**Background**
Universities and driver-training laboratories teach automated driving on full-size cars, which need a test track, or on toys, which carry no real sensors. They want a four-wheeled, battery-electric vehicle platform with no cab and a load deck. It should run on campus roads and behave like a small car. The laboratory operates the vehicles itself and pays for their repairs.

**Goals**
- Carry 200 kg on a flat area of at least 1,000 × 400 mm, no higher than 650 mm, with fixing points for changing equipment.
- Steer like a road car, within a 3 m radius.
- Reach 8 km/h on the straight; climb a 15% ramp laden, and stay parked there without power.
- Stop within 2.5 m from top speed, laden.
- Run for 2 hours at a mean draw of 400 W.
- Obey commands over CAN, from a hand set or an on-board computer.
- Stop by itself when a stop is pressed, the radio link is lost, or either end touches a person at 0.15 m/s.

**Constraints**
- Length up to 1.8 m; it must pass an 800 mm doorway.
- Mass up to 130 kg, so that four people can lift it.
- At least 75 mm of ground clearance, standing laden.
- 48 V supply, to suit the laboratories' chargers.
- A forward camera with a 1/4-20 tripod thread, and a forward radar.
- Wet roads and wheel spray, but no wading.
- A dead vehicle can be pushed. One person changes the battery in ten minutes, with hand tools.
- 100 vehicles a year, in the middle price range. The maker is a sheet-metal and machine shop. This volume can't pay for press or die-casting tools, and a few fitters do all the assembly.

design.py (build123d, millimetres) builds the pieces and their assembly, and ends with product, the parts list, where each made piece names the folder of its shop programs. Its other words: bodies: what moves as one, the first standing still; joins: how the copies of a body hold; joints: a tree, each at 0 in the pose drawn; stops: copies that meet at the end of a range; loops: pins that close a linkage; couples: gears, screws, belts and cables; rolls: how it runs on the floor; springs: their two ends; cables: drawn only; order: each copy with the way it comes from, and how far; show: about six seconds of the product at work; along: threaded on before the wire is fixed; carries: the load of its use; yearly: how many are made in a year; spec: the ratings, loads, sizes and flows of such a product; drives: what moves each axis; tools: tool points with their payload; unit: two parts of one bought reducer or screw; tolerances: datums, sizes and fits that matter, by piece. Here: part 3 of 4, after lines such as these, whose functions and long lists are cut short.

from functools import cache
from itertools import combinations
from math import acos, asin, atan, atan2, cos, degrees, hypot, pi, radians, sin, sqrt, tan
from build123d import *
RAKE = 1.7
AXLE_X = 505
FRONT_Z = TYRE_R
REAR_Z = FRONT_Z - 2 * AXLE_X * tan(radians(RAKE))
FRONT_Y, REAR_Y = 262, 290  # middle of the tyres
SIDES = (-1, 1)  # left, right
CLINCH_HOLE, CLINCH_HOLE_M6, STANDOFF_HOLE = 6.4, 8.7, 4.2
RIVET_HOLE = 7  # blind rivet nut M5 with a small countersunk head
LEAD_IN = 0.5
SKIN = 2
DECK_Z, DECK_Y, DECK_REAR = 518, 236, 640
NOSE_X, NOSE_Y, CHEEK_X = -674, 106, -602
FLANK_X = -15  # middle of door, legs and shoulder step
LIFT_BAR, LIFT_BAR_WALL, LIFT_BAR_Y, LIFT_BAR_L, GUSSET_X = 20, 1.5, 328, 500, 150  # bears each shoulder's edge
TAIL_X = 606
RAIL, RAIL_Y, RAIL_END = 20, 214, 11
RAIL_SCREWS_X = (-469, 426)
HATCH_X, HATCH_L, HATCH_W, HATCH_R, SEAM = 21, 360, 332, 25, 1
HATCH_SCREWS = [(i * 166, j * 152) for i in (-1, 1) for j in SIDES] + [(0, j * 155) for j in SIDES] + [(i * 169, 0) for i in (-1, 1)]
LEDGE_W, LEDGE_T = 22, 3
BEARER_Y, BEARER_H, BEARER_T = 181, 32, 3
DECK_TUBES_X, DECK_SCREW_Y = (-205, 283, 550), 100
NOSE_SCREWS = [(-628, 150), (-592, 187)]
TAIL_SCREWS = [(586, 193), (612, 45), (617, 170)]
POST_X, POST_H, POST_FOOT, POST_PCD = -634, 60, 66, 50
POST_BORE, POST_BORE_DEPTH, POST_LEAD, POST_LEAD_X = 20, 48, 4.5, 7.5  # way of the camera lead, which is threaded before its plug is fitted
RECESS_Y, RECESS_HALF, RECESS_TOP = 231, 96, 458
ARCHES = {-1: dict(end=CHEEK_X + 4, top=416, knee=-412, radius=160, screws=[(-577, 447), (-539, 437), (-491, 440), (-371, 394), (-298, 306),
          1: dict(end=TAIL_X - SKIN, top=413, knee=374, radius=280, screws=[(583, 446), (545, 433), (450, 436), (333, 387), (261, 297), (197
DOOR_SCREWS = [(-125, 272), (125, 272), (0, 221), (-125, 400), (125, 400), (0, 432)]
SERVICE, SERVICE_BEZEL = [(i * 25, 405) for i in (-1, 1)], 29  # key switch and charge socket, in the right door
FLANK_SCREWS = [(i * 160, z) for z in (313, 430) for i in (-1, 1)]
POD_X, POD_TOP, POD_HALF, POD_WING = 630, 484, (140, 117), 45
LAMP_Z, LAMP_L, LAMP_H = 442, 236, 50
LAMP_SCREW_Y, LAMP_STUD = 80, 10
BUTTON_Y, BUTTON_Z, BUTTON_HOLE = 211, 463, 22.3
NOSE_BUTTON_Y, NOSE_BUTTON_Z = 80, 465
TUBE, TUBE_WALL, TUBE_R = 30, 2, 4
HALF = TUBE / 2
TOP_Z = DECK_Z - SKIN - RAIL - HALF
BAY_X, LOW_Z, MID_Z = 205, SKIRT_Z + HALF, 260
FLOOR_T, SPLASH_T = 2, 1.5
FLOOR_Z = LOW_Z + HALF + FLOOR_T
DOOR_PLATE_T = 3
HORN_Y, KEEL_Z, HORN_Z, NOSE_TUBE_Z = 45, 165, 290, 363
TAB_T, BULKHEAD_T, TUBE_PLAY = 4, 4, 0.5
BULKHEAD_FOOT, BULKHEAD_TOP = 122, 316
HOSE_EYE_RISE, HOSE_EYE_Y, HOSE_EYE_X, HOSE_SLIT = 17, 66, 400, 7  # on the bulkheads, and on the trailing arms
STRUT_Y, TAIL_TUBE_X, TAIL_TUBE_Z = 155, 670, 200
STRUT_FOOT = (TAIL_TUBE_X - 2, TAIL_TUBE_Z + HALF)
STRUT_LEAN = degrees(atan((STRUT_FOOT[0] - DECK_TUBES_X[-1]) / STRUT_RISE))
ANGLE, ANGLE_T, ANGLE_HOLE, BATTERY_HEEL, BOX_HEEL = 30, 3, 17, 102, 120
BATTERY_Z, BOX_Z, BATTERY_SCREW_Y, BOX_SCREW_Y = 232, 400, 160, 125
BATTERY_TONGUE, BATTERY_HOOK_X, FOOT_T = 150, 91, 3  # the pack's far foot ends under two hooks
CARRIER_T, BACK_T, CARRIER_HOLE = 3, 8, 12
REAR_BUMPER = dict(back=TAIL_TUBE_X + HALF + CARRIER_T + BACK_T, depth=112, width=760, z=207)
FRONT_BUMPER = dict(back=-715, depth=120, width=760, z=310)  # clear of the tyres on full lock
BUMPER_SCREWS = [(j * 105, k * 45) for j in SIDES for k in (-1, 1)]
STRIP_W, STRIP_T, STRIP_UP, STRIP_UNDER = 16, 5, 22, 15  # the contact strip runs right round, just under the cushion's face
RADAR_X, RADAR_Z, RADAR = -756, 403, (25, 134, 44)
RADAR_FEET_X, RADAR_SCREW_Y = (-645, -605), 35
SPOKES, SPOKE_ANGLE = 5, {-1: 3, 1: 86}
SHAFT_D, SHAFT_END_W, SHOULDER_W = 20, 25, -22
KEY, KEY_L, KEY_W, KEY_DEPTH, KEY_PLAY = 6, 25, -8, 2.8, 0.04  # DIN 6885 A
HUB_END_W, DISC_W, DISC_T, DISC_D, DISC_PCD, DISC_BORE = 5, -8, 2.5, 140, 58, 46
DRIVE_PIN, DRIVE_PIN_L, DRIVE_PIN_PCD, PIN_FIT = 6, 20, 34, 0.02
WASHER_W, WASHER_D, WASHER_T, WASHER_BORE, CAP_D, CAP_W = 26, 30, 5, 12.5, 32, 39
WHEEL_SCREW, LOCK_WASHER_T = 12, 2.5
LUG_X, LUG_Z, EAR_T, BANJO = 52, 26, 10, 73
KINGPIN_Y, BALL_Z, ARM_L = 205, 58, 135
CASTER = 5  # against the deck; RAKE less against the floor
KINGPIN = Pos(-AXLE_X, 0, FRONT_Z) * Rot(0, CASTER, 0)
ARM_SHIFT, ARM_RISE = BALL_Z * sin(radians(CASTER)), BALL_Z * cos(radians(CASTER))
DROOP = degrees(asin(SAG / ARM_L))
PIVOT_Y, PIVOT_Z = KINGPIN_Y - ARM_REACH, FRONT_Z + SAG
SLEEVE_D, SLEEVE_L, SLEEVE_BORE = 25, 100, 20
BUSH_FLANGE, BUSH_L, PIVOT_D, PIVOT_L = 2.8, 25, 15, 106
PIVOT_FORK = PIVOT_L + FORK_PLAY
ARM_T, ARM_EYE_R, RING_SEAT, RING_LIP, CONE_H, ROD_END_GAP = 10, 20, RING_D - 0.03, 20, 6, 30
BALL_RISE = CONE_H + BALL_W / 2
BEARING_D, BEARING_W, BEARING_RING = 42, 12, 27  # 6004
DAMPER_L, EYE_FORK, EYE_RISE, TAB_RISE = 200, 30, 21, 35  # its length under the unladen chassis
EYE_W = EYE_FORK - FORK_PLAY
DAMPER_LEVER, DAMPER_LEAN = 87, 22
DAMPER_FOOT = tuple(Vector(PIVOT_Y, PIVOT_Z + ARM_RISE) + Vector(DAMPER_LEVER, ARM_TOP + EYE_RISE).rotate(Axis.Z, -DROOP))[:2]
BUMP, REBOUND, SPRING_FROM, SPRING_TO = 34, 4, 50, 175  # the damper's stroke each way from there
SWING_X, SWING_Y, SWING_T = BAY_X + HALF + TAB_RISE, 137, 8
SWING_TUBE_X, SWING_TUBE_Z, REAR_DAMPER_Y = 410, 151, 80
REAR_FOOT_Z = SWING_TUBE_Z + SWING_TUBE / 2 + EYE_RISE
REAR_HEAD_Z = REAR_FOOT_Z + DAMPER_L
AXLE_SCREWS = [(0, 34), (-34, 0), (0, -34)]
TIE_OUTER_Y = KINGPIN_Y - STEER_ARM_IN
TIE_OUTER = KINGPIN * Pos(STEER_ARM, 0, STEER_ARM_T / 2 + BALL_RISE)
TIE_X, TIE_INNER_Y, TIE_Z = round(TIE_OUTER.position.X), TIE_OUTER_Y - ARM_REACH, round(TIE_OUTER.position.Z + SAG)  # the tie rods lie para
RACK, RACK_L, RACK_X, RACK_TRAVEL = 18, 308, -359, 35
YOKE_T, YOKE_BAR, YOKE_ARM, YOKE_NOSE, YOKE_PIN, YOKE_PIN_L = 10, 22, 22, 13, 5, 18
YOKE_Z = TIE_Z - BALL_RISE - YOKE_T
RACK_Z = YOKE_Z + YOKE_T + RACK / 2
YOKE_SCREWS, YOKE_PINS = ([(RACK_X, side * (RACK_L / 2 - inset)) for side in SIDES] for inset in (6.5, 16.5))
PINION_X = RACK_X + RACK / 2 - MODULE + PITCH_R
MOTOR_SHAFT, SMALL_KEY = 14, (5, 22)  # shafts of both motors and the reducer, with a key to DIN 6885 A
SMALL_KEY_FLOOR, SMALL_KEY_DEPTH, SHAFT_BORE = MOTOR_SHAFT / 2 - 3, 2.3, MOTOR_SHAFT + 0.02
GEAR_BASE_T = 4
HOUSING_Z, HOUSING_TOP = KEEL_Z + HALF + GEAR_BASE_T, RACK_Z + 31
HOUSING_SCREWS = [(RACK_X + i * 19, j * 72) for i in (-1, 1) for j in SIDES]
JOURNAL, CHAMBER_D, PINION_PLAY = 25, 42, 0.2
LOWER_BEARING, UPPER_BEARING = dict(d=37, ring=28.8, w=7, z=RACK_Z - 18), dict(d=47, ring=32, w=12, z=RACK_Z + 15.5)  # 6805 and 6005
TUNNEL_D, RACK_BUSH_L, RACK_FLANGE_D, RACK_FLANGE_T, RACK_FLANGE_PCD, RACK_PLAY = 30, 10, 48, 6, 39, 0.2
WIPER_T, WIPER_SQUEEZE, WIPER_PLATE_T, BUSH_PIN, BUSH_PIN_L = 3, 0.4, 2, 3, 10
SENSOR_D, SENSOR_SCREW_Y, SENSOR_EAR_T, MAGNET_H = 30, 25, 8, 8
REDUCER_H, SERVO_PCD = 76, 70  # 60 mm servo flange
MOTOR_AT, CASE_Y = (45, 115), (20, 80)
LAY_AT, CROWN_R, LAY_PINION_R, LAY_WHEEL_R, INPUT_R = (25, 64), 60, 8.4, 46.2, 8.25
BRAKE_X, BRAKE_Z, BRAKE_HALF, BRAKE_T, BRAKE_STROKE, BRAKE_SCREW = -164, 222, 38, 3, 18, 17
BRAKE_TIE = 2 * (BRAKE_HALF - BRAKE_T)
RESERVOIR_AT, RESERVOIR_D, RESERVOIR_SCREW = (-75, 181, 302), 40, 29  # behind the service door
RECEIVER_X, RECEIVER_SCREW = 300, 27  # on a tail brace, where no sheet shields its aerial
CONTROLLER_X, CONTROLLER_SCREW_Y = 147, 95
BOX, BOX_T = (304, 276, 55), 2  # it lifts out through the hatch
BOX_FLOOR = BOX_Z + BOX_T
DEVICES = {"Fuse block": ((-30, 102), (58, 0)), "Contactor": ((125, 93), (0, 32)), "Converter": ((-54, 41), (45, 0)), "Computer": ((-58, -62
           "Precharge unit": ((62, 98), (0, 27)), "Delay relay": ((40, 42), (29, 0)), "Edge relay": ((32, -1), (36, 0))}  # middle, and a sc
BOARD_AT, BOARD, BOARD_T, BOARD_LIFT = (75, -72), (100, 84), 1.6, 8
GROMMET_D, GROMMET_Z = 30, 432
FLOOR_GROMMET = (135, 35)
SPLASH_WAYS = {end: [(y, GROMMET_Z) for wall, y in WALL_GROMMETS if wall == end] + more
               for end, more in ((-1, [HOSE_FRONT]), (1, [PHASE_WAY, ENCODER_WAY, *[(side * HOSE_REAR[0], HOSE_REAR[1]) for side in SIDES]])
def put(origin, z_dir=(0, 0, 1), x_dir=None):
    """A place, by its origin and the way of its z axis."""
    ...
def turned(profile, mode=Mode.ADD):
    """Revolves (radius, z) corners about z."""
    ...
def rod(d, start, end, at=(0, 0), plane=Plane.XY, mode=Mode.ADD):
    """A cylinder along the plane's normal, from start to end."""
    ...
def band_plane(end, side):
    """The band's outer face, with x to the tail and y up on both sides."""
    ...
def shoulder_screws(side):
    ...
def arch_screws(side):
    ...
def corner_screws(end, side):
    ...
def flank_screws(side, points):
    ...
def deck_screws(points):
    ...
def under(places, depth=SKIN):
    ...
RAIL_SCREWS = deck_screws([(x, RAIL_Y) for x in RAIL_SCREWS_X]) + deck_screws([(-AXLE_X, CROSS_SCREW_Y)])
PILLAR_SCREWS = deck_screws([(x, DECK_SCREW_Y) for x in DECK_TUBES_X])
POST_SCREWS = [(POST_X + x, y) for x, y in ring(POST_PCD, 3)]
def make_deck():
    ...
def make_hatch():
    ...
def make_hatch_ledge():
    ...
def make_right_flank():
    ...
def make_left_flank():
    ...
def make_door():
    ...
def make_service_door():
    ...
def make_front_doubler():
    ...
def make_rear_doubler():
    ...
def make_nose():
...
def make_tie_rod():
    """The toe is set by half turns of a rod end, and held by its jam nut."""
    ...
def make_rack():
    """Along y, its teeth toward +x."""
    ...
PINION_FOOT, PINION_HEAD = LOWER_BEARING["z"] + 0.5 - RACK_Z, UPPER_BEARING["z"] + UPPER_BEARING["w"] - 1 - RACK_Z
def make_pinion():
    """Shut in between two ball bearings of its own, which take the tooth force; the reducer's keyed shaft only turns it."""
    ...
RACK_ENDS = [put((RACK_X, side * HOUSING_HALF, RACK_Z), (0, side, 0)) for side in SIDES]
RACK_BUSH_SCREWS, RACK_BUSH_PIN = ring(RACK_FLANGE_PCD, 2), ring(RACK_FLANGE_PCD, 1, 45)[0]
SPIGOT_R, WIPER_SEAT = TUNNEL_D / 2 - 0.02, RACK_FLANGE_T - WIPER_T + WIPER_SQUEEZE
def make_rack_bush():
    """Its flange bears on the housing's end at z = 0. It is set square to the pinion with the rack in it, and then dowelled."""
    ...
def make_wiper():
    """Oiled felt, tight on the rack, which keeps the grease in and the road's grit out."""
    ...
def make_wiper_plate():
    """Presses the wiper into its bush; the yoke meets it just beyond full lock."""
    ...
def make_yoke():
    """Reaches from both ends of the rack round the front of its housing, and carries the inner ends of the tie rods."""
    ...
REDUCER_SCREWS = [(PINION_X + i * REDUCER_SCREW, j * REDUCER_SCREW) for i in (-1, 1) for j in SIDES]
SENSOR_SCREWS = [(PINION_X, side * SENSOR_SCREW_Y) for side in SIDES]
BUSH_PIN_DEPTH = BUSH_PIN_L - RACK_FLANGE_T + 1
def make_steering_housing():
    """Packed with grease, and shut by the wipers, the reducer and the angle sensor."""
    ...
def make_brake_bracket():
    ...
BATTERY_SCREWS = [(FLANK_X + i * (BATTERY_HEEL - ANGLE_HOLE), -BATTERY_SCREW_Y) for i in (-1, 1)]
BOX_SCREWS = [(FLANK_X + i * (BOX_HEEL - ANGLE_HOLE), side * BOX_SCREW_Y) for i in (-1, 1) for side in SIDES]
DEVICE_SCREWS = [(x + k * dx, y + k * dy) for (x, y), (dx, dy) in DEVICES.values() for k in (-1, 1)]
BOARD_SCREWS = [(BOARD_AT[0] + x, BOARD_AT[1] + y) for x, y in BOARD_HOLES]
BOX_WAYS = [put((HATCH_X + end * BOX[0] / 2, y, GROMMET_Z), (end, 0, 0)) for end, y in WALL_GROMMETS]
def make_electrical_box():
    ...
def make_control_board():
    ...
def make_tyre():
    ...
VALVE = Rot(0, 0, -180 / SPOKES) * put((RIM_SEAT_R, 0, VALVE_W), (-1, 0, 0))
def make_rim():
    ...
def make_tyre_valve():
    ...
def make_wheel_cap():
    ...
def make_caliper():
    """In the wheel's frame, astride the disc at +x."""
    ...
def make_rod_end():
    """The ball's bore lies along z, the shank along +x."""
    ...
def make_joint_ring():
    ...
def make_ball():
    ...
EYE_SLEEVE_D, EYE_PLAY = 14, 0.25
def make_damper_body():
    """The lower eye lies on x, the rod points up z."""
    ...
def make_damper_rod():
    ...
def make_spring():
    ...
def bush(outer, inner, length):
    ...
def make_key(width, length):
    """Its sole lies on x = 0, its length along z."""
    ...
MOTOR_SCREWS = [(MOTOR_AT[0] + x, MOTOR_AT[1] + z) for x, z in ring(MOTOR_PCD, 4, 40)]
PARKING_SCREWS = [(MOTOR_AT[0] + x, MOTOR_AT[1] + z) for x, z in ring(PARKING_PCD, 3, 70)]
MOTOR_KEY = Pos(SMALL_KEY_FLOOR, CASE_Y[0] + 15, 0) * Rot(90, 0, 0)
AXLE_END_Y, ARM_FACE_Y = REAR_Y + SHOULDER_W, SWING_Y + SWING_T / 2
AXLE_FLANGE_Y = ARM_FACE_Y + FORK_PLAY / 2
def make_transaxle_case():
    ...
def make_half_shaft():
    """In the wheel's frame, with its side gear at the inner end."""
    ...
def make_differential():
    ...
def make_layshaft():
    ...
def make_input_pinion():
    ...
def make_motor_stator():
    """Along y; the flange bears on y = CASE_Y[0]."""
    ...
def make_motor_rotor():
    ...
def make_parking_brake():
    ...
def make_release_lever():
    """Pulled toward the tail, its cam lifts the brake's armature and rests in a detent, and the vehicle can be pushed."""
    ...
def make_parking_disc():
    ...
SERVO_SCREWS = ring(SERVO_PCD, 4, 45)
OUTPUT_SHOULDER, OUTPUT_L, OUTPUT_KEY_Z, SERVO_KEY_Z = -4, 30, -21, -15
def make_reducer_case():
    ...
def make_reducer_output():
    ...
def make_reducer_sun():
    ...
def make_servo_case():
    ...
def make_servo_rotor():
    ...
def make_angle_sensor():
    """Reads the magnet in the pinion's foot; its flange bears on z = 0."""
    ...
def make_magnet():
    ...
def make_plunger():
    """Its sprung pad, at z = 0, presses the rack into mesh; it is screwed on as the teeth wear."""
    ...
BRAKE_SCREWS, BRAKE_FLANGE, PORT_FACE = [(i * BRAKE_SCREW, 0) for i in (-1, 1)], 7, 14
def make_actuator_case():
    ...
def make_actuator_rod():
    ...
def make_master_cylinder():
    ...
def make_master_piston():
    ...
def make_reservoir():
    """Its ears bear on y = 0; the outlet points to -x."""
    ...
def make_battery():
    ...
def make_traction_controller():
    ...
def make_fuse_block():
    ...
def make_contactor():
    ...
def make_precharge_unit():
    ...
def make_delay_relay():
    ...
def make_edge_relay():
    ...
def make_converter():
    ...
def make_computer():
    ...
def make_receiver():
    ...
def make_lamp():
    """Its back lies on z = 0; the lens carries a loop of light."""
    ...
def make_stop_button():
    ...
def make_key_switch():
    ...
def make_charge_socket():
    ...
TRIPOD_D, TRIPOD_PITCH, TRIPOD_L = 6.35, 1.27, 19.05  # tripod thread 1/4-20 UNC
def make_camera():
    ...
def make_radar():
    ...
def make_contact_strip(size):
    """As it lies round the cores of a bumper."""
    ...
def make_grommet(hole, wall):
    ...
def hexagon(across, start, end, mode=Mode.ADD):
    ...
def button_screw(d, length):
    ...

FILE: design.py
def cap_screw(d, length):
    head, key = {5: (8.5, 4), 6: (10, 5), TRIPOD_D: (9.5, 4.76), 8: (13, 6), 10: (16, 8), 12: (18, 10)}[d]
    with BuildPart() as screw:
        turned([(0, -length), (d / 2, -length), (d / 2, 0), (head / 2, 0), (head / 2, 0.9 * d), (0.45 * head, d), (0, d)])
        hexagon(key, 0.45 * d, d, Mode.SUBTRACT)
    return screw.part


def hex_bolt(length):
    with BuildPart() as bolt:
        rod(10, -length, 0)
        hexagon(16, 0, 6.4)
    return bolt.part


def nut(across, d, height, collar=0):
    with BuildPart() as piece:
        hexagon(across, 0, height)
        if collar:
            rod(across - 1, height, height + collar)
        rod(d, 0, height + collar, mode=Mode.SUBTRACT)
    return piece.part


def dowel(d, length):
    with BuildPart() as pin:
        rod(d, 0, length)
        chamfer(pin.edges().filter_by(GeomType.CIRCLE), d / 10)
    return pin.part


def make_brake_tie():
    """A hex spacer between the bracket's walls, which takes the actuator's thrust."""
    with BuildPart() as tie:
        hexagon(8, -BRAKE_TIE / 2, BRAKE_TIE / 2)
        for k in (-1, 1):
            rod(5, k * (BRAKE_TIE / 2 - 10), k * BRAKE_TIE / 2, mode=Mode.SUBTRACT)
    return tie.part


def make_thumb_screw():
    """Its knob stands above the battery rail."""
    with BuildPart() as screw:
        turned([(0, -8), (2.5, -8), (2.5, 0), (5, 0), (5, 26), (10, 27), (10, 35), (9, 36), (0, 36)])
    return screw.part


def make_clinch_nut(d):
    shank, body, height = {5: (CLINCH_HOLE, 8.7, 2), 6: (CLINCH_HOLE_M6, 11, 4)}[d]
    with BuildPart() as piece:
        turned([(d / 2, -0.9), (shank / 2, -0.9), (shank / 2, 0), (body / 2, 0), (body / 2, height), (d / 2, height)])
    return piece.part


RIVET_NUT_L = 9


def make_rivet_nut():
    """As set: flush with the tube, and bulged under its wall."""
    r = RIVET_HOLE / 2
    with BuildPart() as piece:
        turned([(2.5, 0), (r + LEAD_IN, 0), (r, -LEAD_IN), (r, -TUBE_WALL), (r + 1, -TUBE_WALL), (r + 1, -TUBE_WALL - 1), (r, -TUBE_WALL - 1.5), (r, -RIVET_NUT_L), (2.5, -RIVET_NUT_L)])
    return piece.part


def make_pillar():
    with BuildPart() as pillar:
        hexagon(10, 0, RAIL)
        rod(5, -8, 0)
        rod(5, RAIL - 10, RAIL, mode=Mode.SUBTRACT)
    return pillar.part


# ---------------------------------------------------------------- places
X, Y, Z = Vector(1, 0, 0), Vector(0, 1, 0), Vector(0, 0, 1)
STANCE = Pos(-AXLE_X, 0, FRONT_Z) * Rot(0, -RAKE, 0) * Pos(AXLE_X, 0, -FRONT_Z)
HOME = Location()
FLIP = Rot(180, 0, 0)


def each(places, *offsets):
    return [place * shift for place in places for shift in offsets]


def across(x, z, up=Z):
    """The place of a tube that runs from side to side."""
    return put((x, 0, z), up, Y)


def on_wheel(end, side, angle):
    return put((end * AXLE_X, side * (REAR_Y if end > 0 else FRONT_Y), REAR_Z if end > 0 else FRONT_Z), Y * side, (cos(radians(angle)), 0, sin(radians(angle))))


CORNERS = [(end, side) for end in (-1, 1) for side in SIDES]  # front left, front right, rear left, rear right
WHEELS = [on_wheel(end, side, SPOKE_ANGLE[end]) for end, side in CORNERS]
CALIPERS = [on_wheel(end, side, 0 if end > 0 else 180 - CASTER) for end, side in CORNERS]
KNUCKLES = [KINGPIN * put((0, side * KINGPIN_Y, 0), Z * side) for side in SIDES]
KINGPIN_UP, KINGPIN_AFT = Plane(KINGPIN).z_dir, Plane(KINGPIN).x_dir
BEARINGS = each(WHEELS[:2], Pos(0, 0, STUB_HEAD_W), Pos(0, 0, SHOULDER_W - BEARING_W))
LEVELS = [(side, k) for side in SIDES for k in (-1, 1)]  # lower left, upper left, lower right, upper right
OUTWARD = {side: (Y * side).rotate(Axis.X, -side * DROOP) for side in SIDES}  # along the wishbones
UPWARD = {side: Z.rotate(Axis.X, -side * DROOP) for side in SIDES}
ARMS = [put((-AXLE_X + k * ARM_SHIFT, side * PIVOT_Y, PIVOT_Z + k * ARM_RISE), UPWARD[side] * k, X * (side * k)) for side, k in LEVELS]
PIVOTS = [put((-AXLE_X, side * PIVOT_Y, PIVOT_Z + k * ARM_RISE), X) for side, k in LEVELS] + [put((SWING_X, side * SWING_Y, LOW_Z), Y * side) for side in SIDES]
BUSHES = each(PIVOTS, Pos(0, 0, -SLEEVE_L / 2 - BUSH_FLANGE), Pos(0, 0, SLEEVE_L / 2 + BUSH_FLANGE) * FLIP)
KINGPIN_BALLS = [KINGPIN * put((0, side * KINGPIN_Y, k * BALL_Z), Z * k) for side, k in LEVELS]
TIE_BALLS = [ball for side in SIDES for ball in (Pos(TIE_X, side * TIE_INNER_Y, TIE_Z), Pos(0, side * TIE_OUTER_Y, 0) * TIE_OUTER)]  # inner, outer
TIE_WAYS = [(outer.position - inner.position).normalized() for inner, outer in zip(TIE_BALLS[::2], TIE_BALLS[1::2])]
ROD_ENDS = [put(TIE_BALLS[2 * n + k].position, Z - along * along.Z, along * shank) for n, along in enumerate(TIE_WAYS) for k, shank in enumerate((1, -1))]
CONES = under(KINGPIN_BALLS + TIE_BALLS, BALL_RISE) + each(KINGPIN_BALLS + TIE_BALLS, Pos(0, 0, BALL_RISE) * FLIP)  # under each ball, then under its screw's head
DAMPERS = ([put((-AXLE_X, side * DAMPER_FOOT[0], DAMPER_FOOT[1]), (0, -side * sin(radians(DAMPER_LEAN)), cos(radians(DAMPER_LEAN))), X) for side in SIDES]
           + [put((SWING_TUBE_X, side * REAR_DAMPER_Y, REAR_FOOT_Z), Z, Y * -side) for side in SIDES])
EYES = each(DAMPERS, Rot(0, 90, 0), Pos(0, 0, DAMPER_L) * Rot(0, 90, 0))  # foot and head of each damper, z along the bolt
EYE_GRIP = EYE_FORK / 2 + TAB_T


def tabs(eye, rise, way, gap):
    """A pair of lugs for a bolt, which rise to it along way."""
    axis = Plane(eye).z_dir
    return [put(eye.position - way * rise + axis * (k * (gap + TAB_T) / 2), axis, way.cross(axis)) for k in (-1, 1)]


DAMPER_TABS = [place for eye, way in zip(EYES[::2], (*UPWARD.values(), Z, Z)) for place in tabs(eye, EYE_RISE, way, EYE_FORK)]
PIVOT_TABS = ([place for eye in EYES[1:4:2] for place in tabs(eye, TAB_RISE, -Z, EYE_FORK)]
              + [place for pivot in PIVOTS[4:] for place in tabs(pivot, TAB_RISE, X, PIVOT_FORK)])
HANGER_TABS = [place for eye in EYES[5::2] for place in tabs(eye, TOP_Z - HALF - REAR_HEAD_Z, -Z, EYE_FORK)]
REAR_AXLE = Pos(AXLE_X, 0, REAR_Z)
MOTOR = REAR_AXLE * Pos(MOTOR_AT[0], 0, MOTOR_AT[1])
AXLE_BOLTS = [REAR_AXLE * put((x, side * (AXLE_FLANGE_Y + 8), z), Y * side) for side in SIDES for x, z in AXLE_SCREWS]
MOTOR_BOLTS = ([REAR_AXLE * put((x, CASE_Y[0] - 10, z), -Y) for x, z in MOTOR_SCREWS]
               + [REAR_AXLE * put((x, CASE_Y[1] + 10, z), Y) for x, z in PARKING_SCREWS])
CALIPER_BOLTS = each(CALIPERS, *[Pos(LUG_X, k * LUG_Z, SHOULDER_W - EAR_T) * FLIP for k in (-1, 1)])
DISC_BOLTS = each(WHEELS, *[Pos(x, y, DISC_W + DISC_T) for x, y in DISC_SCREWS])
YOKE_BOLTS = [put((x, y, YOKE_Z), -Z) for x, y in YOKE_SCREWS]
GEAR_BOLTS = [put((x, y, HOUSING_Z - GEAR_BASE_T), -Z) for x, y in HOUSING_SCREWS]
WIPER_BOLTS = each(RACK_ENDS, *[Pos(x, y, RACK_FLANGE_T + WIPER_PLATE_T) for x, y in RACK_BUSH_SCREWS])
SENSOR_BOLTS = [put((x, y, HOUSING_Z - SENSOR_EAR_T), -Z) for x, y in SENSOR_SCREWS]
PINION = Pos(PINION_X, 0, RACK_Z)
REDUCER = Pos(PINION_X, 0, HOUSING_TOP)
SERVO = REDUCER * Pos(0, 0, REDUCER_H)
SERVO_BOLTS = [Pos(x, y, HOUSING_TOP + 7) for x, y in REDUCER_SCREWS] + [SERVO * Pos(x, y, 7) for x, y in SERVO_SCREWS]
ACTUATOR, MASTER = (put((BRAKE_X, side * BRAKE_HALF, BRAKE_Z), Y * side, X * -side) for side in SIDES)
BRAKE_BOLTS = each([ACTUATOR, MASTER], *[Pos(x, y, BRAKE_FLANGE) for x, y in BRAKE_SCREWS])
BUMPERS = [put((size["back"], 0, size["z"]), X * end, Y * end) for end, size in ((-1, FRONT_BUMPER), (1, REAR_BUMPER))]
STRIPS = each(BUMPERS, Pos(0, STRIP_UP, 0) * Rot(90, 0, 0))
CARRIERS = under(BUMPERS, BACK_T + CARRIER_T)
HOSE_EYES = ([put((-AXLE_X + i * (BULKHEAD_X - BULKHEAD_T / 2), side * HOSE_EYE_Y, BULKHEAD_TOP), X) for i in (-1, 1) for side in SIDES]
             + [put((HOSE_EYE_X, side * ARM_FACE_Y, SWING_TUBE_Z), X, Z * -side) for side in SIDES])
CABLE_BUSHES = each(CARRIERS, Pos(0, STRIP_UP, 0) * FLIP) + each(HOSE_EYES, Pos(0, HOSE_EYE_RISE, CARRIER_T / 2))
BUMPER_BOLTS = each(CARRIERS, *[Pos(x, y, 0) * FLIP for x, y in BUMPER_SCREWS])
BAY_RAILS = [put((FLANK_X + i * heel, 0, z), Z * k, Y * (i * k)) for heel, z, k in ((BATTERY_HEEL, BATTERY_Z - ANGLE_T, 1), (BOX_HEEL, BOX_Z, -1)) for i in (-1, 1)]
RECEIVER = put((RECEIVER_X, -STRUT_Y, MID_Z + HALF), Z, -Y)
GROMMETS = {"Electrical box-1": [Pos(*FLOOR_GROMMET, BOX_FLOOR), *BOX_WAYS],
            **{f"{name} splash wall-1": [put((end * (BAY_X + HALF + SPLASH_T), y, z), X * end) for y, z in SPLASH_WAYS[end]] for name, end in (("Front", -1), ("Rear", 1))}}
THUMB_SCREWS = [Pos(x, y, BATTERY_Z + FOOT_T) for x, y in BATTERY_SCREWS]
BUTTON = put((TAIL_X, BUTTON_Y, BUTTON_Z), X)
NOSE_BUTTON = put((NOSE_X + SKIN, NOSE_BUTTON_Y, NOSE_BUTTON_Z), -X)
KEY_SWITCH, CHARGE_SOCKET = (put((FLANK_X + x, RECESS_Y - SKIN, z), Y) for x, z in SERVICE)
DOORS = [put((FLANK_X, side * (RECESS_Y - SKIN), 0), Y * side, X * -side) for side in SIDES]
HATCH_BOLTS = [Pos(HATCH_X + x, y, DECK_Z) for x, y in HATCH_SCREWS]
DOUBLERS = {end: [band_plane(end, side).location * Pos(0, 0, SKIN if side > 0 else -2 * SKIN) for side in SIDES] for end in ARCHES}

# Button heads M5 x 8 and self-clinching nuts, by what they fasten
PANEL_SCREWS = {
    "left arches": arch_screws(-1), "right arches": arch_screws(1),
    "doors": flank_screws(-1, DOOR_SCREWS) + flank_screws(1, DOOR_SCREWS),
    "nose": corner_screws(-1, -1) + corner_screws(-1, 1), "tail": corner_screws(1, -1) + corner_screws(1, 1),
    "deck": PILLAR_SCREWS + deck_screws(NOSE_SCREWS + TAIL_SCREWS) + shoulder_screws(-1) + shoulder_screws(1),
    "hatch": HATCH_BOLTS,
    "post": [put((x, y, DECK_Z - SKIN), -Z) for x, y in POST_SCREWS],
    "radar": [put((RADAR_X + SKIN, side * RADAR_SCREW_Y, RADAR_Z), X) for side in SIDES],
    "radar bracket": [Pos(x, side * HORN_Y, NOSE_TUBE_Z + HALF + SKIN) for x in RADAR_FEET_X for side in SIDES],
    "floor": [Pos(x, y, FLOOR_Z + FOOT_T) for x, y in FLOOR_SCREWS],
    "brake unit": [put((x, y, FLOOR_Z - FLOOR_T), -Z) for x, y in BRAKE_FEET],
    "reservoir": [put((x, RESERVOIR_AT[1] + FOOT_T, z), Y) for x, z in RESERVOIR_SCREWS],
    "box": [Pos(x, y, BOX_FLOOR) for x, y in BOX_SCREWS],
    "devices": [Pos(x, y, BOX_FLOOR + FOOT_T) for x, y in DEVICE_SCREWS],
    "receiver": [RECEIVER * Pos(0, side * RECEIVER_SCREW, FOOT_T) for side in SIDES],
}
FLANK_BOLTS = flank_screws(-1, FLANK_SCREWS) + flank_screws(1, FLANK_SCREWS)
CLINCHED = {  # the screws that a sheet's nuts take, and the depth of its back under their heads
    "Nose-1": (deck_screws(NOSE_SCREWS), 2 * SKIN), "Tail-1": (deck_screws(TAIL_SCREWS), 2 * SKIN), "Hatch ledge-1": (HATCH_BOLTS, SKIN + LEDGE_T),
    "Floor-1": (PANEL_SCREWS["floor"], FOOT_T + FLOOR_T), "Electrical box-1": (PANEL_SCREWS["devices"], FOOT_T + BOX_T), "Brake bracket-1": (PANEL_SCREWS["brake unit"], FLOOR_T + BRAKE_T),
}
RIVET_NUTS = {"Cross tube-1": under(RAIL_SCREWS[4:], SKIN + RAIL), "Tail brace-1": under(PANEL_SCREWS["receiver"], FOOT_T),
              **{f"Cross tube-{n + 2}": under(PILLAR_SCREWS[n::3], SKIN + RAIL) for n in range(3)}}
for n, (hand, side) in enumerate(zip(("Left", "Right"), SIDES)):
    pair, front = slice(2 * n, 2 * n + 2), len(ARCHES[-1]["screws"])
    CLINCHED |= {f"{hand} flank-1": (shoulder_screws(side) + corner_screws(-1, side) + corner_screws(1, side), 2 * SKIN),
                 f"Front doubler-{n + 1}": (arch_screws(side)[:front], 2 * SKIN), f"Rear doubler-{n + 1}": (arch_screws(side)[front:], 2 * SKIN),
                 f"Door plate-{n + 1}": (flank_screws(side, DOOR_SCREWS), SKIN + DOOR_PLATE_T),
                 f"Bay rail-{n + 1}": (THUMB_SCREWS[n:n + 1], FOOT_T + ANGLE_T), f"Bay rail-{n + 3}": (PANEL_SCREWS["box"][pair], BOX_T + ANGLE_T)}
    RIVET_NUTS |= {f"Top tube-{n + 1}": under(RAIL_SCREWS[pair], SKIN + RAIL), f"Nose tube-{n + 1}": under(PANEL_SCREWS["radar bracket"][n::2], SKIN)}
CLINCH_NUTS = {sheet: each(under(screws, depth), FLIP) for sheet, (screws, depth) in CLINCHED.items()}
CAMERA_BOLT = put((POST_X, 0, DECK_Z + POST_BORE_DEPTH), -Z)


def copies(piece, places):
    return [place * piece for place in places]


if __name__ == "__main__":
    assembly = Compound(children=[
        *copies(make_side_tube(), [Pos(0, side * RAIL_Y, LOW_Z) for side in SIDES]),  # Side tube
        *copies(make_plain_cross_tube(), [across(-BAY_X, LOW_Z, -Z), across(BAY_X, LOW_Z, -Z), across(SWING_TUBE_X, TOP_Z, -Z), across(BAY_X, MID_Z, -Z)]),  # Plain cross tube
        *copies(make_cross_tube(), [across(x, TOP_Z) for x in (-AXLE_X, *DECK_TUBES_X)]),  # Cross tube
        *copies(make_bay_post(), [put((end * BAY_X, side * RAIL_Y, 0), Y * -side, Z) for end, side in CORNERS]),  # Bay post

        *copies(make_top_tube(), [Pos(0, side * RAIL_Y, TOP_Z) for side in SIDES]),  # Top tube
        *copies(make_keel_tube(), [Pos(0, side * HORN_Y, KEEL_Z) for side in SIDES]),  # Keel tube
        *copies(make_horn_tube(), [Pos(0, side * HORN_Y, HORN_Z) for side in SIDES]),  # Horn tube
        *copies(make_nose_tube(), [Pos(0, side * HORN_Y, NOSE_TUBE_Z) for side in SIDES]),  # Nose tube
        *copies(make_tower_post(), [put((-AXLE_X, side * HORN_Y, 0), X, Z) for side in SIDES]),  # Tower post
        *copies(make_tail_strut(), [Pos(STRUT_FOOT[0], side * STRUT_Y, STRUT_FOOT[1]) * Rot(0, -90 - STRUT_LEAN, 0) for side in SIDES]),  # Tail strut
        *copies(make_tail_brace(), [Pos(0, side * STRUT_Y, MID_Z) for side in SIDES]),  # Tail brace
        across(TAIL_TUBE_X, TAIL_TUBE_Z) * make_tail_tube(),  # Tail tube-1
        *copies(make_bulkhead(), [put((-AXLE_X + x, 0, 0), X) for x in (-BULKHEAD_X, PIVOT_FORK / 2)]),  # Bulkhead
        *copies(make_door_plate(), [put((0, y, 0), -Y) for y in (-BAY_RAIL_HALF, BAY_RAIL_HALF + DOOR_PLATE_T)]),  # Door plate
        *copies(make_bay_rail(), BAY_RAILS),  # Bay rail
        *copies(make_battery_hook(), [put((FLANK_X + i * BATTERY_HOOK_X, BATTERY_TONGUE, BATTERY_Z), X) for i in (-1, 1)]),  # Battery hook
        put((0, RESERVOIR_AT[1], 0), -Y) * make_reservoir_bracket(),  # Reservoir bracket-1
        *copies(make_gusset(), [put((FLANK_X + i * GUSSET_X, 0, 0), X * side, Y * side) for side in SIDES for i in (-1, 1)]),  # Gusset
        *copies(make_lift_bar(), [lift_bar_place(side) for side in SIDES]),  # Lift bar
        Pos(0, 0, FLOOR_Z - FLOOR_T) * make_floor(),  # Floor-1
        Pos(0, 0, KEEL_Z + HALF) * make_gear_base(),  # Gear base-1
        *copies(make_pivot_tab(), PIVOT_TABS),  # Pivot tab
        *copies(make_hanger_tab(), HANGER_TABS),  # Hanger tab
        *copies(make_bumper_carrier(), CARRIERS),  # Bumper carrier
        put((-BAY_X - HALF - SPLASH_T, 0, 0), X) * make_front_splash_wall(),  # Front splash wall-1
        put((BAY_X + HALF, 0, 0), X) * make_rear_splash_wall(),  # Rear splash wall-1
        *copies(make_hatch_bearer(), [put((0, side * BEARER_Y, 0), -Y) for side in SIDES]),  # Hatch bearer
        *copies(make_hose_eye(), HOSE_EYES),  # Hose eye
        *copies(make_rivet_nut(), sum(RIVET_NUTS.values(), [])),  # Rivet nut

        *copies(make_pivot_sleeve(), PIVOTS),  # Pivot sleeve
        *copies(make_pivot_bush(), BUSHES),  # Pivot bush
        *copies(make_pivot_tube(), PIVOTS),  # Pivot tube
        *copies(hex_bolt(130), each(PIVOTS, Pos(0, 0, BULKHEAD_X))),  # Pivot bolt
        *copies(make_arm_plate(), ARMS),  # Wishbone plate
        *copies(make_joint_ring(), each(ARMS, Pos(0, ARM_L, 0))),  # Joint ring
        *copies(make_ball(), KINGPIN_BALLS),  # Joint ball
        *copies(make_damper_tab(), DAMPER_TABS),  # Damper tab
        *copies(make_rod_end(), ROD_ENDS),  # Rod end
        *copies(make_ball(), TIE_BALLS),  # Rod end ball
        *copies(nut(16, 10, 5), each(ROD_ENDS, put((ROD_END_GAP, 0, 0), -X))),  # Jam nut
        *copies(make_cone_spacer(), CONES),  # Cone spacer
        *copies(cap_screw(10, 40), under(KINGPIN_BALLS + TIE_BALLS[1::2], -BALL_RISE)),  # Ball screw
        *copies(cap_screw(10, 35), under(TIE_BALLS[::2], -BALL_RISE)),  # Inner ball screw
        *copies(make_damper_body(), DAMPERS),  # Damper body
        *copies(make_damper_rod(), DAMPERS),  # Damper rod
        *copies(bush(EYE_SLEEVE_D, 10.2, EYE_W), under(EYES, EYE_W / 2)),  # Damper sleeve
        *copies(make_spring(), under(DAMPERS, -SPRING_FROM)),  # Coil spring
        *copies(hex_bolt(55), under(EYES, -EYE_GRIP)),  # Damper bolt
        *copies(nut(16, 10, 8.4, 3), each(under(PIVOTS, BULKHEAD_X) + under(EYES, EYE_GRIP), FLIP)),  # Lock nut
        *copies(make_knuckle(), KNUCKLES),  # Knuckle
        *copies(bush(BEARING_D, BEARING_RING + 0.2, BEARING_W), BEARINGS),  # Bearing outer ring
        *copies(bush(BEARING_RING, SHAFT_D, BEARING_W), BEARINGS),  # Bearing inner ring
        *copies(make_bearing_spacer(), under(WHEELS[:2], -STUB_HEAD_W - BEARING_W)),  # Bearing spacer
        *copies(make_stub_axle(), WHEELS[:2]),  # Stub axle

        *copies(make_swing_plate(), [put((SWING_X, side * SWING_Y, LOW_Z), -Y) for side in SIDES]),  # Trailing arm
        across(SWING_TUBE_X, SWING_TUBE_Z, -Z) * make_swing_tube(),  # Swing tube-1
        REAR_AXLE * make_transaxle_case(),  # Transaxle case-1
        *copies(make_half_shaft(), WHEELS[2:]),  # Half shaft
        REAR_AXLE * make_differential(),  # Differential-1
        REAR_AXLE * Pos(LAY_AT[0], 0, LAY_AT[1]) * make_layshaft(),  # Layshaft-1
        MOTOR * make_input_pinion(),  # Input pinion-1
        MOTOR * make_motor_stator(),  # Motor stator-1
        MOTOR * make_motor_rotor(),  # Motor rotor-1
        MOTOR * make_parking_brake(),  # Parking brake-1
        MOTOR * make_parking_disc(),  # Parking brake disc-1
        MOTOR * make_release_lever(),  # Release lever-1
        *copies(cap_screw(8, 16), AXLE_BOLTS),  # Axle screw

        *copies(make_key(KEY, KEY_L), each(WHEELS, Pos(KEY_FLOOR, 0, KEY_W))),  # Wheel key
        *copies(make_hub(), WHEELS),  # Hub
        *copies(dowel(DRIVE_PIN, DRIVE_PIN_L), each(WHEELS, *[Pos(x, y, HUB_END_W - DRIVE_PIN_L / 2) for x, y in DRIVE_PINS])),  # Drive pin
        *copies(make_brake_disc(), under(WHEELS, -DISC_W)),  # Brake disc
        *copies(button_screw(6, 12), DISC_BOLTS),  # Disc screw
        *copies(make_caliper(), CALIPERS),  # Caliper
        *copies(make_rim(), WHEELS),  # Rim
        *copies(make_tyre(), WHEELS),  # Tyre
        *copies(make_tyre_valve(), each(WHEELS, VALVE)),  # Tyre valve
        *copies(make_wheel_washer(), under(WHEELS, -WASHER_W)),  # Wheel washer
        *copies(bush(19.5, WHEEL_SCREW + 1, LOCK_WASHER_T), under(WHEELS, -WASHER_W - WASHER_T)),  # Lock washer
        *copies(cap_screw(WHEEL_SCREW, 25), under(WHEELS, -WASHER_W - WASHER_T - LOCK_WASHER_T)),  # Wheel screw
        *copies(make_wheel_cap(), WHEELS),  # Wheel cap
        *copies(cap_screw(6, 20), CALIPER_BOLTS + MOTOR_BOLTS + YOKE_BOLTS),  # Cap screw M6

        HOME * make_steering_housing(),  # Steering housing-1
        *copies(cap_screw(6, 16), GEAR_BOLTS),  # Gear screw
        *copies(make_rack_bush(), RACK_ENDS),  # Rack bush
        *copies(dowel(BUSH_PIN, BUSH_PIN_L), each(RACK_ENDS, Pos(*RACK_BUSH_PIN, -BUSH_PIN_DEPTH))),  # Bush pin
        *copies(make_wiper(), under(RACK_ENDS, -WIPER_SEAT)),  # Wiper
        *copies(make_wiper_plate(), under(RACK_ENDS, -RACK_FLANGE_T)),  # Wiper plate
        *copies(button_screw(4, 16), WIPER_BOLTS + SENSOR_BOLTS),  # Button screw M4
        put((RACK_X - RACK / 2, 0, RACK_Z), -X) * make_plunger(),  # Rack plunger-1
        Pos(RACK_X, 0, RACK_Z) * make_rack(),  # Rack-1
        Pos(0, 0, YOKE_Z) * make_yoke(),  # Yoke-1
        *copies(dowel(YOKE_PIN, YOKE_PIN_L), [Pos(x, y, YOKE_Z + YOKE_T - YOKE_PIN_L / 2) for x, y in YOKE_PINS]),  # Yoke pin
        PINION * make_pinion(),  # Pinion-1
        Pos(PINION_X, 0, LOWER_BEARING["z"]) * bush(LOWER_BEARING["d"], LOWER_BEARING["ring"] + 0.2, LOWER_BEARING["w"]),  # Lower bearing outer ring-1
        Pos(PINION_X, 0, LOWER_BEARING["z"]) * bush(LOWER_BEARING["ring"], JOURNAL, LOWER_BEARING["w"]),  # Lower bearing inner ring-1
        Pos(PINION_X, 0, UPPER_BEARING["z"]) * bush(UPPER_BEARING["d"], UPPER_BEARING["ring"] + 0.2, UPPER_BEARING["w"]),  # Upper bearing outer ring-1
        Pos(PINION_X, 0, UPPER_BEARING["z"]) * bush(UPPER_BEARING["ring"], JOURNAL, UPPER_BEARING["w"]),  # Upper bearing inner ring-1
        PINION * Pos(0, 0, PINION_FOOT) * make_magnet(),  # Sensor magnet-1
        Pos(PINION_X, 0, HOUSING_Z) * make_angle_sensor(),  # Angle sensor-1
        *copies(make_key(*SMALL_KEY), [REDUCER * Pos(SMALL_KEY_FLOOR, 0, OUTPUT_KEY_Z), SERVO * Pos(SMALL_KEY_FLOOR, 0, SERVO_KEY_Z), MOTOR * MOTOR_KEY]),  # Shaft key
        REDUCER * make_reducer_case(),  # Reducer case-1
        REDUCER * make_reducer_output(),  # Reducer output-1
        REDUCER * make_reducer_sun(),  # Reducer sun-1
        SERVO * make_servo_case(),  # Steering servo-1
        SERVO * make_servo_rotor(),  # Steering servo rotor-1
        *copies(cap_screw(5, 16), SERVO_BOLTS),  # Cap screw M5
        *copies(make_tie_rod(), [put(inner.position + along * (ARM_L / 2), along) for inner, along in zip(TIE_BALLS[::2], TIE_WAYS)]),  # Tie rod

        HOME * make_brake_bracket(),  # Brake bracket-1
        ACTUATOR * make_actuator_case(),  # Brake actuator-1
        ACTUATOR * make_actuator_rod(),  # Brake actuator rod-1
        MASTER * make_master_cylinder(),  # Master cylinder-1
        MASTER * make_master_piston(),  # Master piston-1
        *copies(make_brake_tie(), [put((BRAKE_X + x, 0, BRAKE_Z), Y) for x, _ in BRAKE_SCREWS]),  # Brake tie
        *copies(button_screw(5, 16), BRAKE_BOLTS),  # Brake screw
        Pos(*RESERVOIR_AT) * make_reservoir(),  # Brake reservoir-1

        Pos(FLANK_X, 0, BATTERY_Z) * make_battery(),  # Battery-1
        *copies(make_thumb_screw(), THUMB_SCREWS),  # Thumb screw
        Pos(CONTROLLER_X, 0, FLOOR_Z) * make_traction_controller(),  # Traction controller-1
        HOME * make_electrical_box(),  # Electrical box-1
        Pos(*DEVICES["Fuse block"][0], BOX_FLOOR) * make_fuse_block(),  # Fuse block-1
        Pos(*DEVICES["Contactor"][0], BOX_FLOOR) * make_contactor(),  # Contactor-1
        Pos(*DEVICES["Converter"][0], BOX_FLOOR) * make_converter(),  # Converter-1
        Pos(*DEVICES["Computer"][0], BOX_FLOOR) * make_computer(),  # Computer-1
        Pos(*DEVICES["Precharge unit"][0], BOX_FLOOR) * make_precharge_unit(),  # Precharge unit-1
        Pos(*DEVICES["Delay relay"][0], BOX_FLOOR) * make_delay_relay(),  # Delay relay-1
        Pos(*DEVICES["Edge relay"][0], BOX_FLOOR) * make_edge_relay(),  # Edge relay-1
        *copies(bush(STANDOFF_HOLE, 3, BOARD_LIFT), [Pos(x, y, BOX_Z) for x, y in BOARD_SCREWS]),  # Board standoff
        Pos(*BOARD_AT, BOX_Z + BOARD_LIFT) * make_control_board(),  # Control board-1
        *copies(button_screw(3, 6), [Pos(x, y, BOX_Z + BOARD_LIFT + BOARD_T) for x, y in BOARD_SCREWS]),  # Board screw
        *copies(make_grommet(GROMMET_D, BOX_T), sum(GROMMETS.values(), [])),  # Grommet
        *copies(make_grommet(CARRIER_HOLE, CARRIER_T), CABLE_BUSHES),  # Cable bush
        RECEIVER * make_receiver(),  # Radio receiver-1

        BUMPERS[0] * make_front_bumper(),  # Front bumper-1
        BUMPERS[1] * make_rear_bumper(),  # Rear bumper-1
        BUMPERS[0] * Pos(0, 0, -BACK_T) * make_front_bumper_back(),  # Front bumper back-1
        BUMPERS[1] * Pos(0, 0, -BACK_T) * make_rear_bumper_back(),  # Rear bumper back-1
        *copies(make_front_bumper_core(), each(STRIPS[:1], HOME, Rot(0, 180, 0))),  # Front bumper core
        *copies(make_rear_bumper_core(), each(STRIPS[1:], HOME, Rot(0, 180, 0))),  # Rear bumper core
        STRIPS[0] * make_contact_strip(FRONT_BUMPER),  # Front contact strip-1
        STRIPS[1] * make_contact_strip(REAR_BUMPER),  # Rear contact strip-1
        *copies(button_screw(6, 10), BUMPER_BOLTS),  # Bumper screw
        HOME * make_radar_bracket(),  # Radar bracket-1
        put((RADAR_X, 0, RADAR_Z), -X, -Y) * make_radar(),  # Radar-1

        HOME * make_left_flank(),  # Left flank-1
        HOME * make_right_flank(),  # Right flank-1
        *copies(button_screw(6, 10), FLANK_BOLTS),  # Flank screw
        *copies(make_front_doubler(), DOUBLERS[-1]),  # Front doubler
        *copies(make_rear_doubler(), DOUBLERS[1]),  # Rear doubler
        DOORS[0] * make_door(),  # Door-1
        DOORS[1] * make_service_door(),  # Service door-1
        HOME * make_nose(),  # Nose-1
        HOME * make_tail(),  # Tail-1
        HOME * make_lamp_pod(),  # Lamp pod-1
        put((POD_X, 0, LAMP_Z), X) * make_lamp(),  # Tail lamp-1
        *copies(nut(8, 5, 4.7, 1.5), [put((POD_X - SKIN, side * LAMP_SCREW_Y, LAMP_Z), -X) for side in SIDES]),  # Lamp nut
        *copies(make_stop_button(), [BUTTON, NOSE_BUTTON]),  # Stop button
        KEY_SWITCH * make_key_switch(),  # Key switch-1
        CHARGE_SOCKET * make_charge_socket(),  # Charge socket-1
        *copies(nut(25, 22, 4), each(under([BUTTON]) + under([KEY_SWITCH, CHARGE_SOCKET], DOOR_PLATE_T) + under([NOSE_BUTTON]), FLIP)),  # Button nut
        *copies(make_long_rail(), [Pos(sum(RAIL_SCREWS_X) / 2, side * RAIL_Y, DECK_Z - SKIN - RAIL / 2) for side in SIDES]),  # Long rail
        across(-AXLE_X, DECK_Z - SKIN - RAIL / 2) * make_cross_rail(),  # Cross rail-1
        *copies(make_pillar(), under(PILLAR_SCREWS, SKIN + RAIL)),  # Deck pillar
        HOME * make_deck(),  # Deck-1
        Pos(HATCH_X, 0, DECK_Z - SKIN - LEDGE_T) * make_hatch_ledge(),  # Hatch ledge-1
        Pos(HATCH_X, 0, DECK_Z - SKIN) * make_hatch(),  # Hatch-1
        Pos(POST_X, 0, DECK_Z) * make_camera_post(),  # Camera post-1
        Pos(POST_X, 0, DECK_Z + POST_H) * make_camera(),  # Camera-1
        CAMERA_BOLT * cap_screw(TRIPOD_D, TRIPOD_L),  # Camera screw-1
        *copies(button_screw(5, 30), RAIL_SCREWS),  # Rail screw
        *copies(make_clinch_nut(5), sum(CLINCH_NUTS.values(), [])),  # Clinch nut
        *copies(make_clinch_nut(6), each(under(FLANK_BOLTS, SKIN + DOOR_PLATE_T), FLIP)),  # Flank nut
        *copies(button_screw(5, 8), sum(PANEL_SCREWS.values(), [])),  # Panel screw
    ])
    assembly.locate(STANCE)


# ---------------------------------------------------------------- product
def at(*point):
    """A point of the chassis, as it stands on the floor."""
    return [round(v, 4) for v in (STANCE * Pos(*point)).position]


def way(direction):
    return [round(v, 7) for v in Vector(direction).normalized().rotate(Axis.Y, -RAKE)]


def of(name, *numbers):
    return [f"{name}-{n}" for n in numbers]


def span(name, first, count):
    return of(name, *range(first, first + count))


def numbered(name, groups):
    """The copies' names for each group of places."""
    firsts = [1 + sum(map(len, list(groups.values())[:k])) for k in range(len(groups))]
    return {key: span(name, first, len(places)) for (key, places), first in zip(groups.items(), firsts)}


def step(names, direction, travel):
    return {"put": [names] if isinstance(names, str) else names, "from": way(direction), "travel": travel}


def route(names, *moves):
    """Several straight moves, from the piece's place outward."""
    return {"put": [names] if isinstance(names, str) else names, "path": [[round(v, 4) for v in move.rotate(Axis.Y, -RAKE)] for move in moves]}


def axially(names, places, travel, sign=1):
    """Each copy comes in along the z axis of its place; those that come the same way share a step."""
    steps = {}
    for name, place in zip(names, places):
        steps.setdefault(tuple(way(Plane(place).z_dir * sign)), []).append(name)
    return [{"put": some, "from": list(direction), "travel": travel} for direction, some in steps.items()]


def group(name, first, *steps):
    return {"group": name, "steps": [{"put": [first] if isinstance(first, str) else first}, *steps]}


def made(name, material, finish):
    return {name: {"folder": name.lower().replace(" ", "_"), "material": material, "finish": finish}}


def thread(d, pitch, start, end, male=False):
    return {"male": male, "d": d, "pitch": pitch, "from": list(start), "to": list(end)}


def unit(name, parts):
    """The parts of one bought unit: (material, finish, grams, threads...)."""
    return {part: {"bought": name, "material": material, "finish": finish, "grams": grams, **({"threads": threads} if threads else {})}
            for part, (material, finish, grams, *threads) in parts.items()}


def swing(pivot, foot, head):
    """Degrees by which an arm falls and rises until the damper on it is at the ends of its stroke."""
    a, b = (hypot(p[0] - pivot[0], p[1] - pivot[1]) for p in (foot, head))
    opening = lambda length: degrees(acos((a * a + b * b - length * length) / (2 * a * b)))
    return [round(opening(DAMPER_L) - opening(DAMPER_L + stroke), 3) for stroke in (REBOUND, -BUMP)]


SCREWS, NUTS, RIVETS, BUSHINGS = numbered("Panel screw", PANEL_SCREWS), numbered("Clinch nut", CLINCH_NUTS), numbered("Rivet nut", RIVET_NUTS), numbered("Grommet", GROMMETS)
panel = lambda key: axially(SCREWS[key], PANEL_SCREWS[key], 12)
clinch = lambda sheet: axially(NUTS[sheet], CLINCH_NUTS[sheet], 4)
with_nuts = lambda sheet, *more: group(sheet.replace("-", " "), sheet, *clinch(sheet), *more)
grommets = lambda sheet: axially(BUSHINGS[sheet], GROMMETS[sheet], 8)
STEEL, ALUMINIUM, BLACK, WHITE = "mild steel S235", "aluminium 5052-H32", "#1c1c1e paint", "#f0f0ec paint"
DARK = "#18181a plastic"

pieces = {}
for name in [*TUBES, "Bulkhead", "Door plate", "Bay rail", "Floor", "Front splash wall", "Rear splash wall", "Gear base", "Pivot tab", "Hanger tab", "Hatch bearer", "Hose eye", "Bumper carrier", "Pivot sleeve", "Wishbone plate",
             "Damper tab", "Trailing arm", "Radar bracket", "Gusset", "Battery hook", "Reservoir bracket"]:
    pieces |= made(name, STEEL, BLACK)
for name in ("Deck", "Hatch", "Hatch ledge", "Left flank", "Right flank", "Door", "Service door", "Nose", "Tail", "Lamp pod", "Front doubler", "Rear doubler"):
    pieces |= made(name, ALUMINIUM, WHITE)
for name in ("Front bumper back", "Rear bumper back"):
    pieces |= made(name, ALUMINIUM, BLACK)
for name in ("Brake bracket", "Yoke", "Wiper plate"):
    pieces |= made(name, STEEL, "zinc steel")
for name in ("Pivot tube", "Bearing spacer"):
    pieces |= made(name, "steel C45", "zinc steel")
for name in ("Cone spacer", "Wheel washer"):
    pieces |= made(name, "alloy steel 42CrMo4", "zinc steel")
for name in ("Stub axle", "Pinion", "Hub"):
    pieces |= made(name, "steel C45", "blackened steel")
for name in ("Front bumper core", "Rear bumper core"):
    pieces |= made(name, "foam", "grey rubber")
pieces |= made("Tie rod", "free-cutting steel 11SMnPb30", "zinc steel") | made("Rack", "steel C45", "chrome") | made("Wiper", "felt", "grey felt")
for name in ("Long rail", "Cross rail"):
    pieces |= made(name, "aluminium 6063-T6", "#1c1c1e anodised aluminium")
for name in ("Front bumper", "Rear bumper"):
    pieces |= made(name, "foam", "#232425 rubber")
pieces |= (made("Knuckle", "aluminium 7075-T6", "anodised aluminium") | made("Electrical box", ALUMINIUM, "aluminium")
           | made("Steering housing", "aluminium 6061-T6", "aluminium") | made("Camera post", "aluminium 6061-T6", "#1c1c1e anodised aluminium")
           | made("Pivot bush", "acetal (POM)", "white plastic") | made("Rack bush", "phosphor bronze", "bronze") | made("Brake disc", "stainless steel 420", "steel") | made("Control board", "FR4", "green plastic"))
# Screws that have no lock nut go in with medium-strength thread lock. The M10 of pivots, dampers and balls are tightened to 40 N m, the wheel screws (12.9) to 90 N m.
pieces |= {name: {"bought": size} for name, size in {
    "Pivot bolt": "ISO4017 M10x130", "Damper bolt": "ISO4017 M10x55", "Lock nut": "ISO7040 M10", "Jam nut": "ISO4035 M10", "Ball screw": "ISO4762 M10x40", "Inner ball screw": "ISO4762 M10x35",
    "Drive pin": "ISO2338 6x20", "Yoke pin": "ISO2338 5x18", "Bush pin": "ISO2338 3x10", "Wheel screw": "ISO4762 M12x25",
    "Axle screw": "ISO4762 M8x16", "Cap screw M6": "ISO4762 M6x20", "Gear screw": "ISO4762 M6x16", "Cap screw M5": "ISO4762 M5x16", "Disc screw": "ISO7380 M6x12", "Bumper screw": "ISO7380 M6x10",
    "Brake screw": "ISO7380 M5x16", "Button screw M4": "ISO7380 M4x16", "Board screw": "ISO7380 M3x6", "Clinch nut": "CLINCH M5",
    "Flank nut": "CLINCH M6", "Lamp nut": "ISO7040 M5", "Board standoff": "STANDOFF M3x8", "Bearing outer ring": "BEARING 6004", "Bearing inner ring": "BEARING 6004",
    "Lower bearing outer ring": "BEARING 6805", "Lower bearing inner ring": "BEARING 6805", "Upper bearing outer ring": "BEARING 6005", "Upper bearing inner ring": "BEARING 6005",
    "Sensor magnet": "MAGNET 14x8"}.items()}  # the magnet is magnetised across its diameter
pieces |= {name: {"bought": size, "finish": "zinc steel"} for name, size in {"Panel screw": "ISO7380 M5x8", "Rail screw": "ISO7380 M5x30", "Flank screw": "ISO7380 M6x10"}.items()}
SHAFT_END = thread(WHEEL_SCREW, 1.75, (0, 0, SHAFT_END_W), (0, 0, SHAFT_END_W - SHAFT_THREAD[0]))
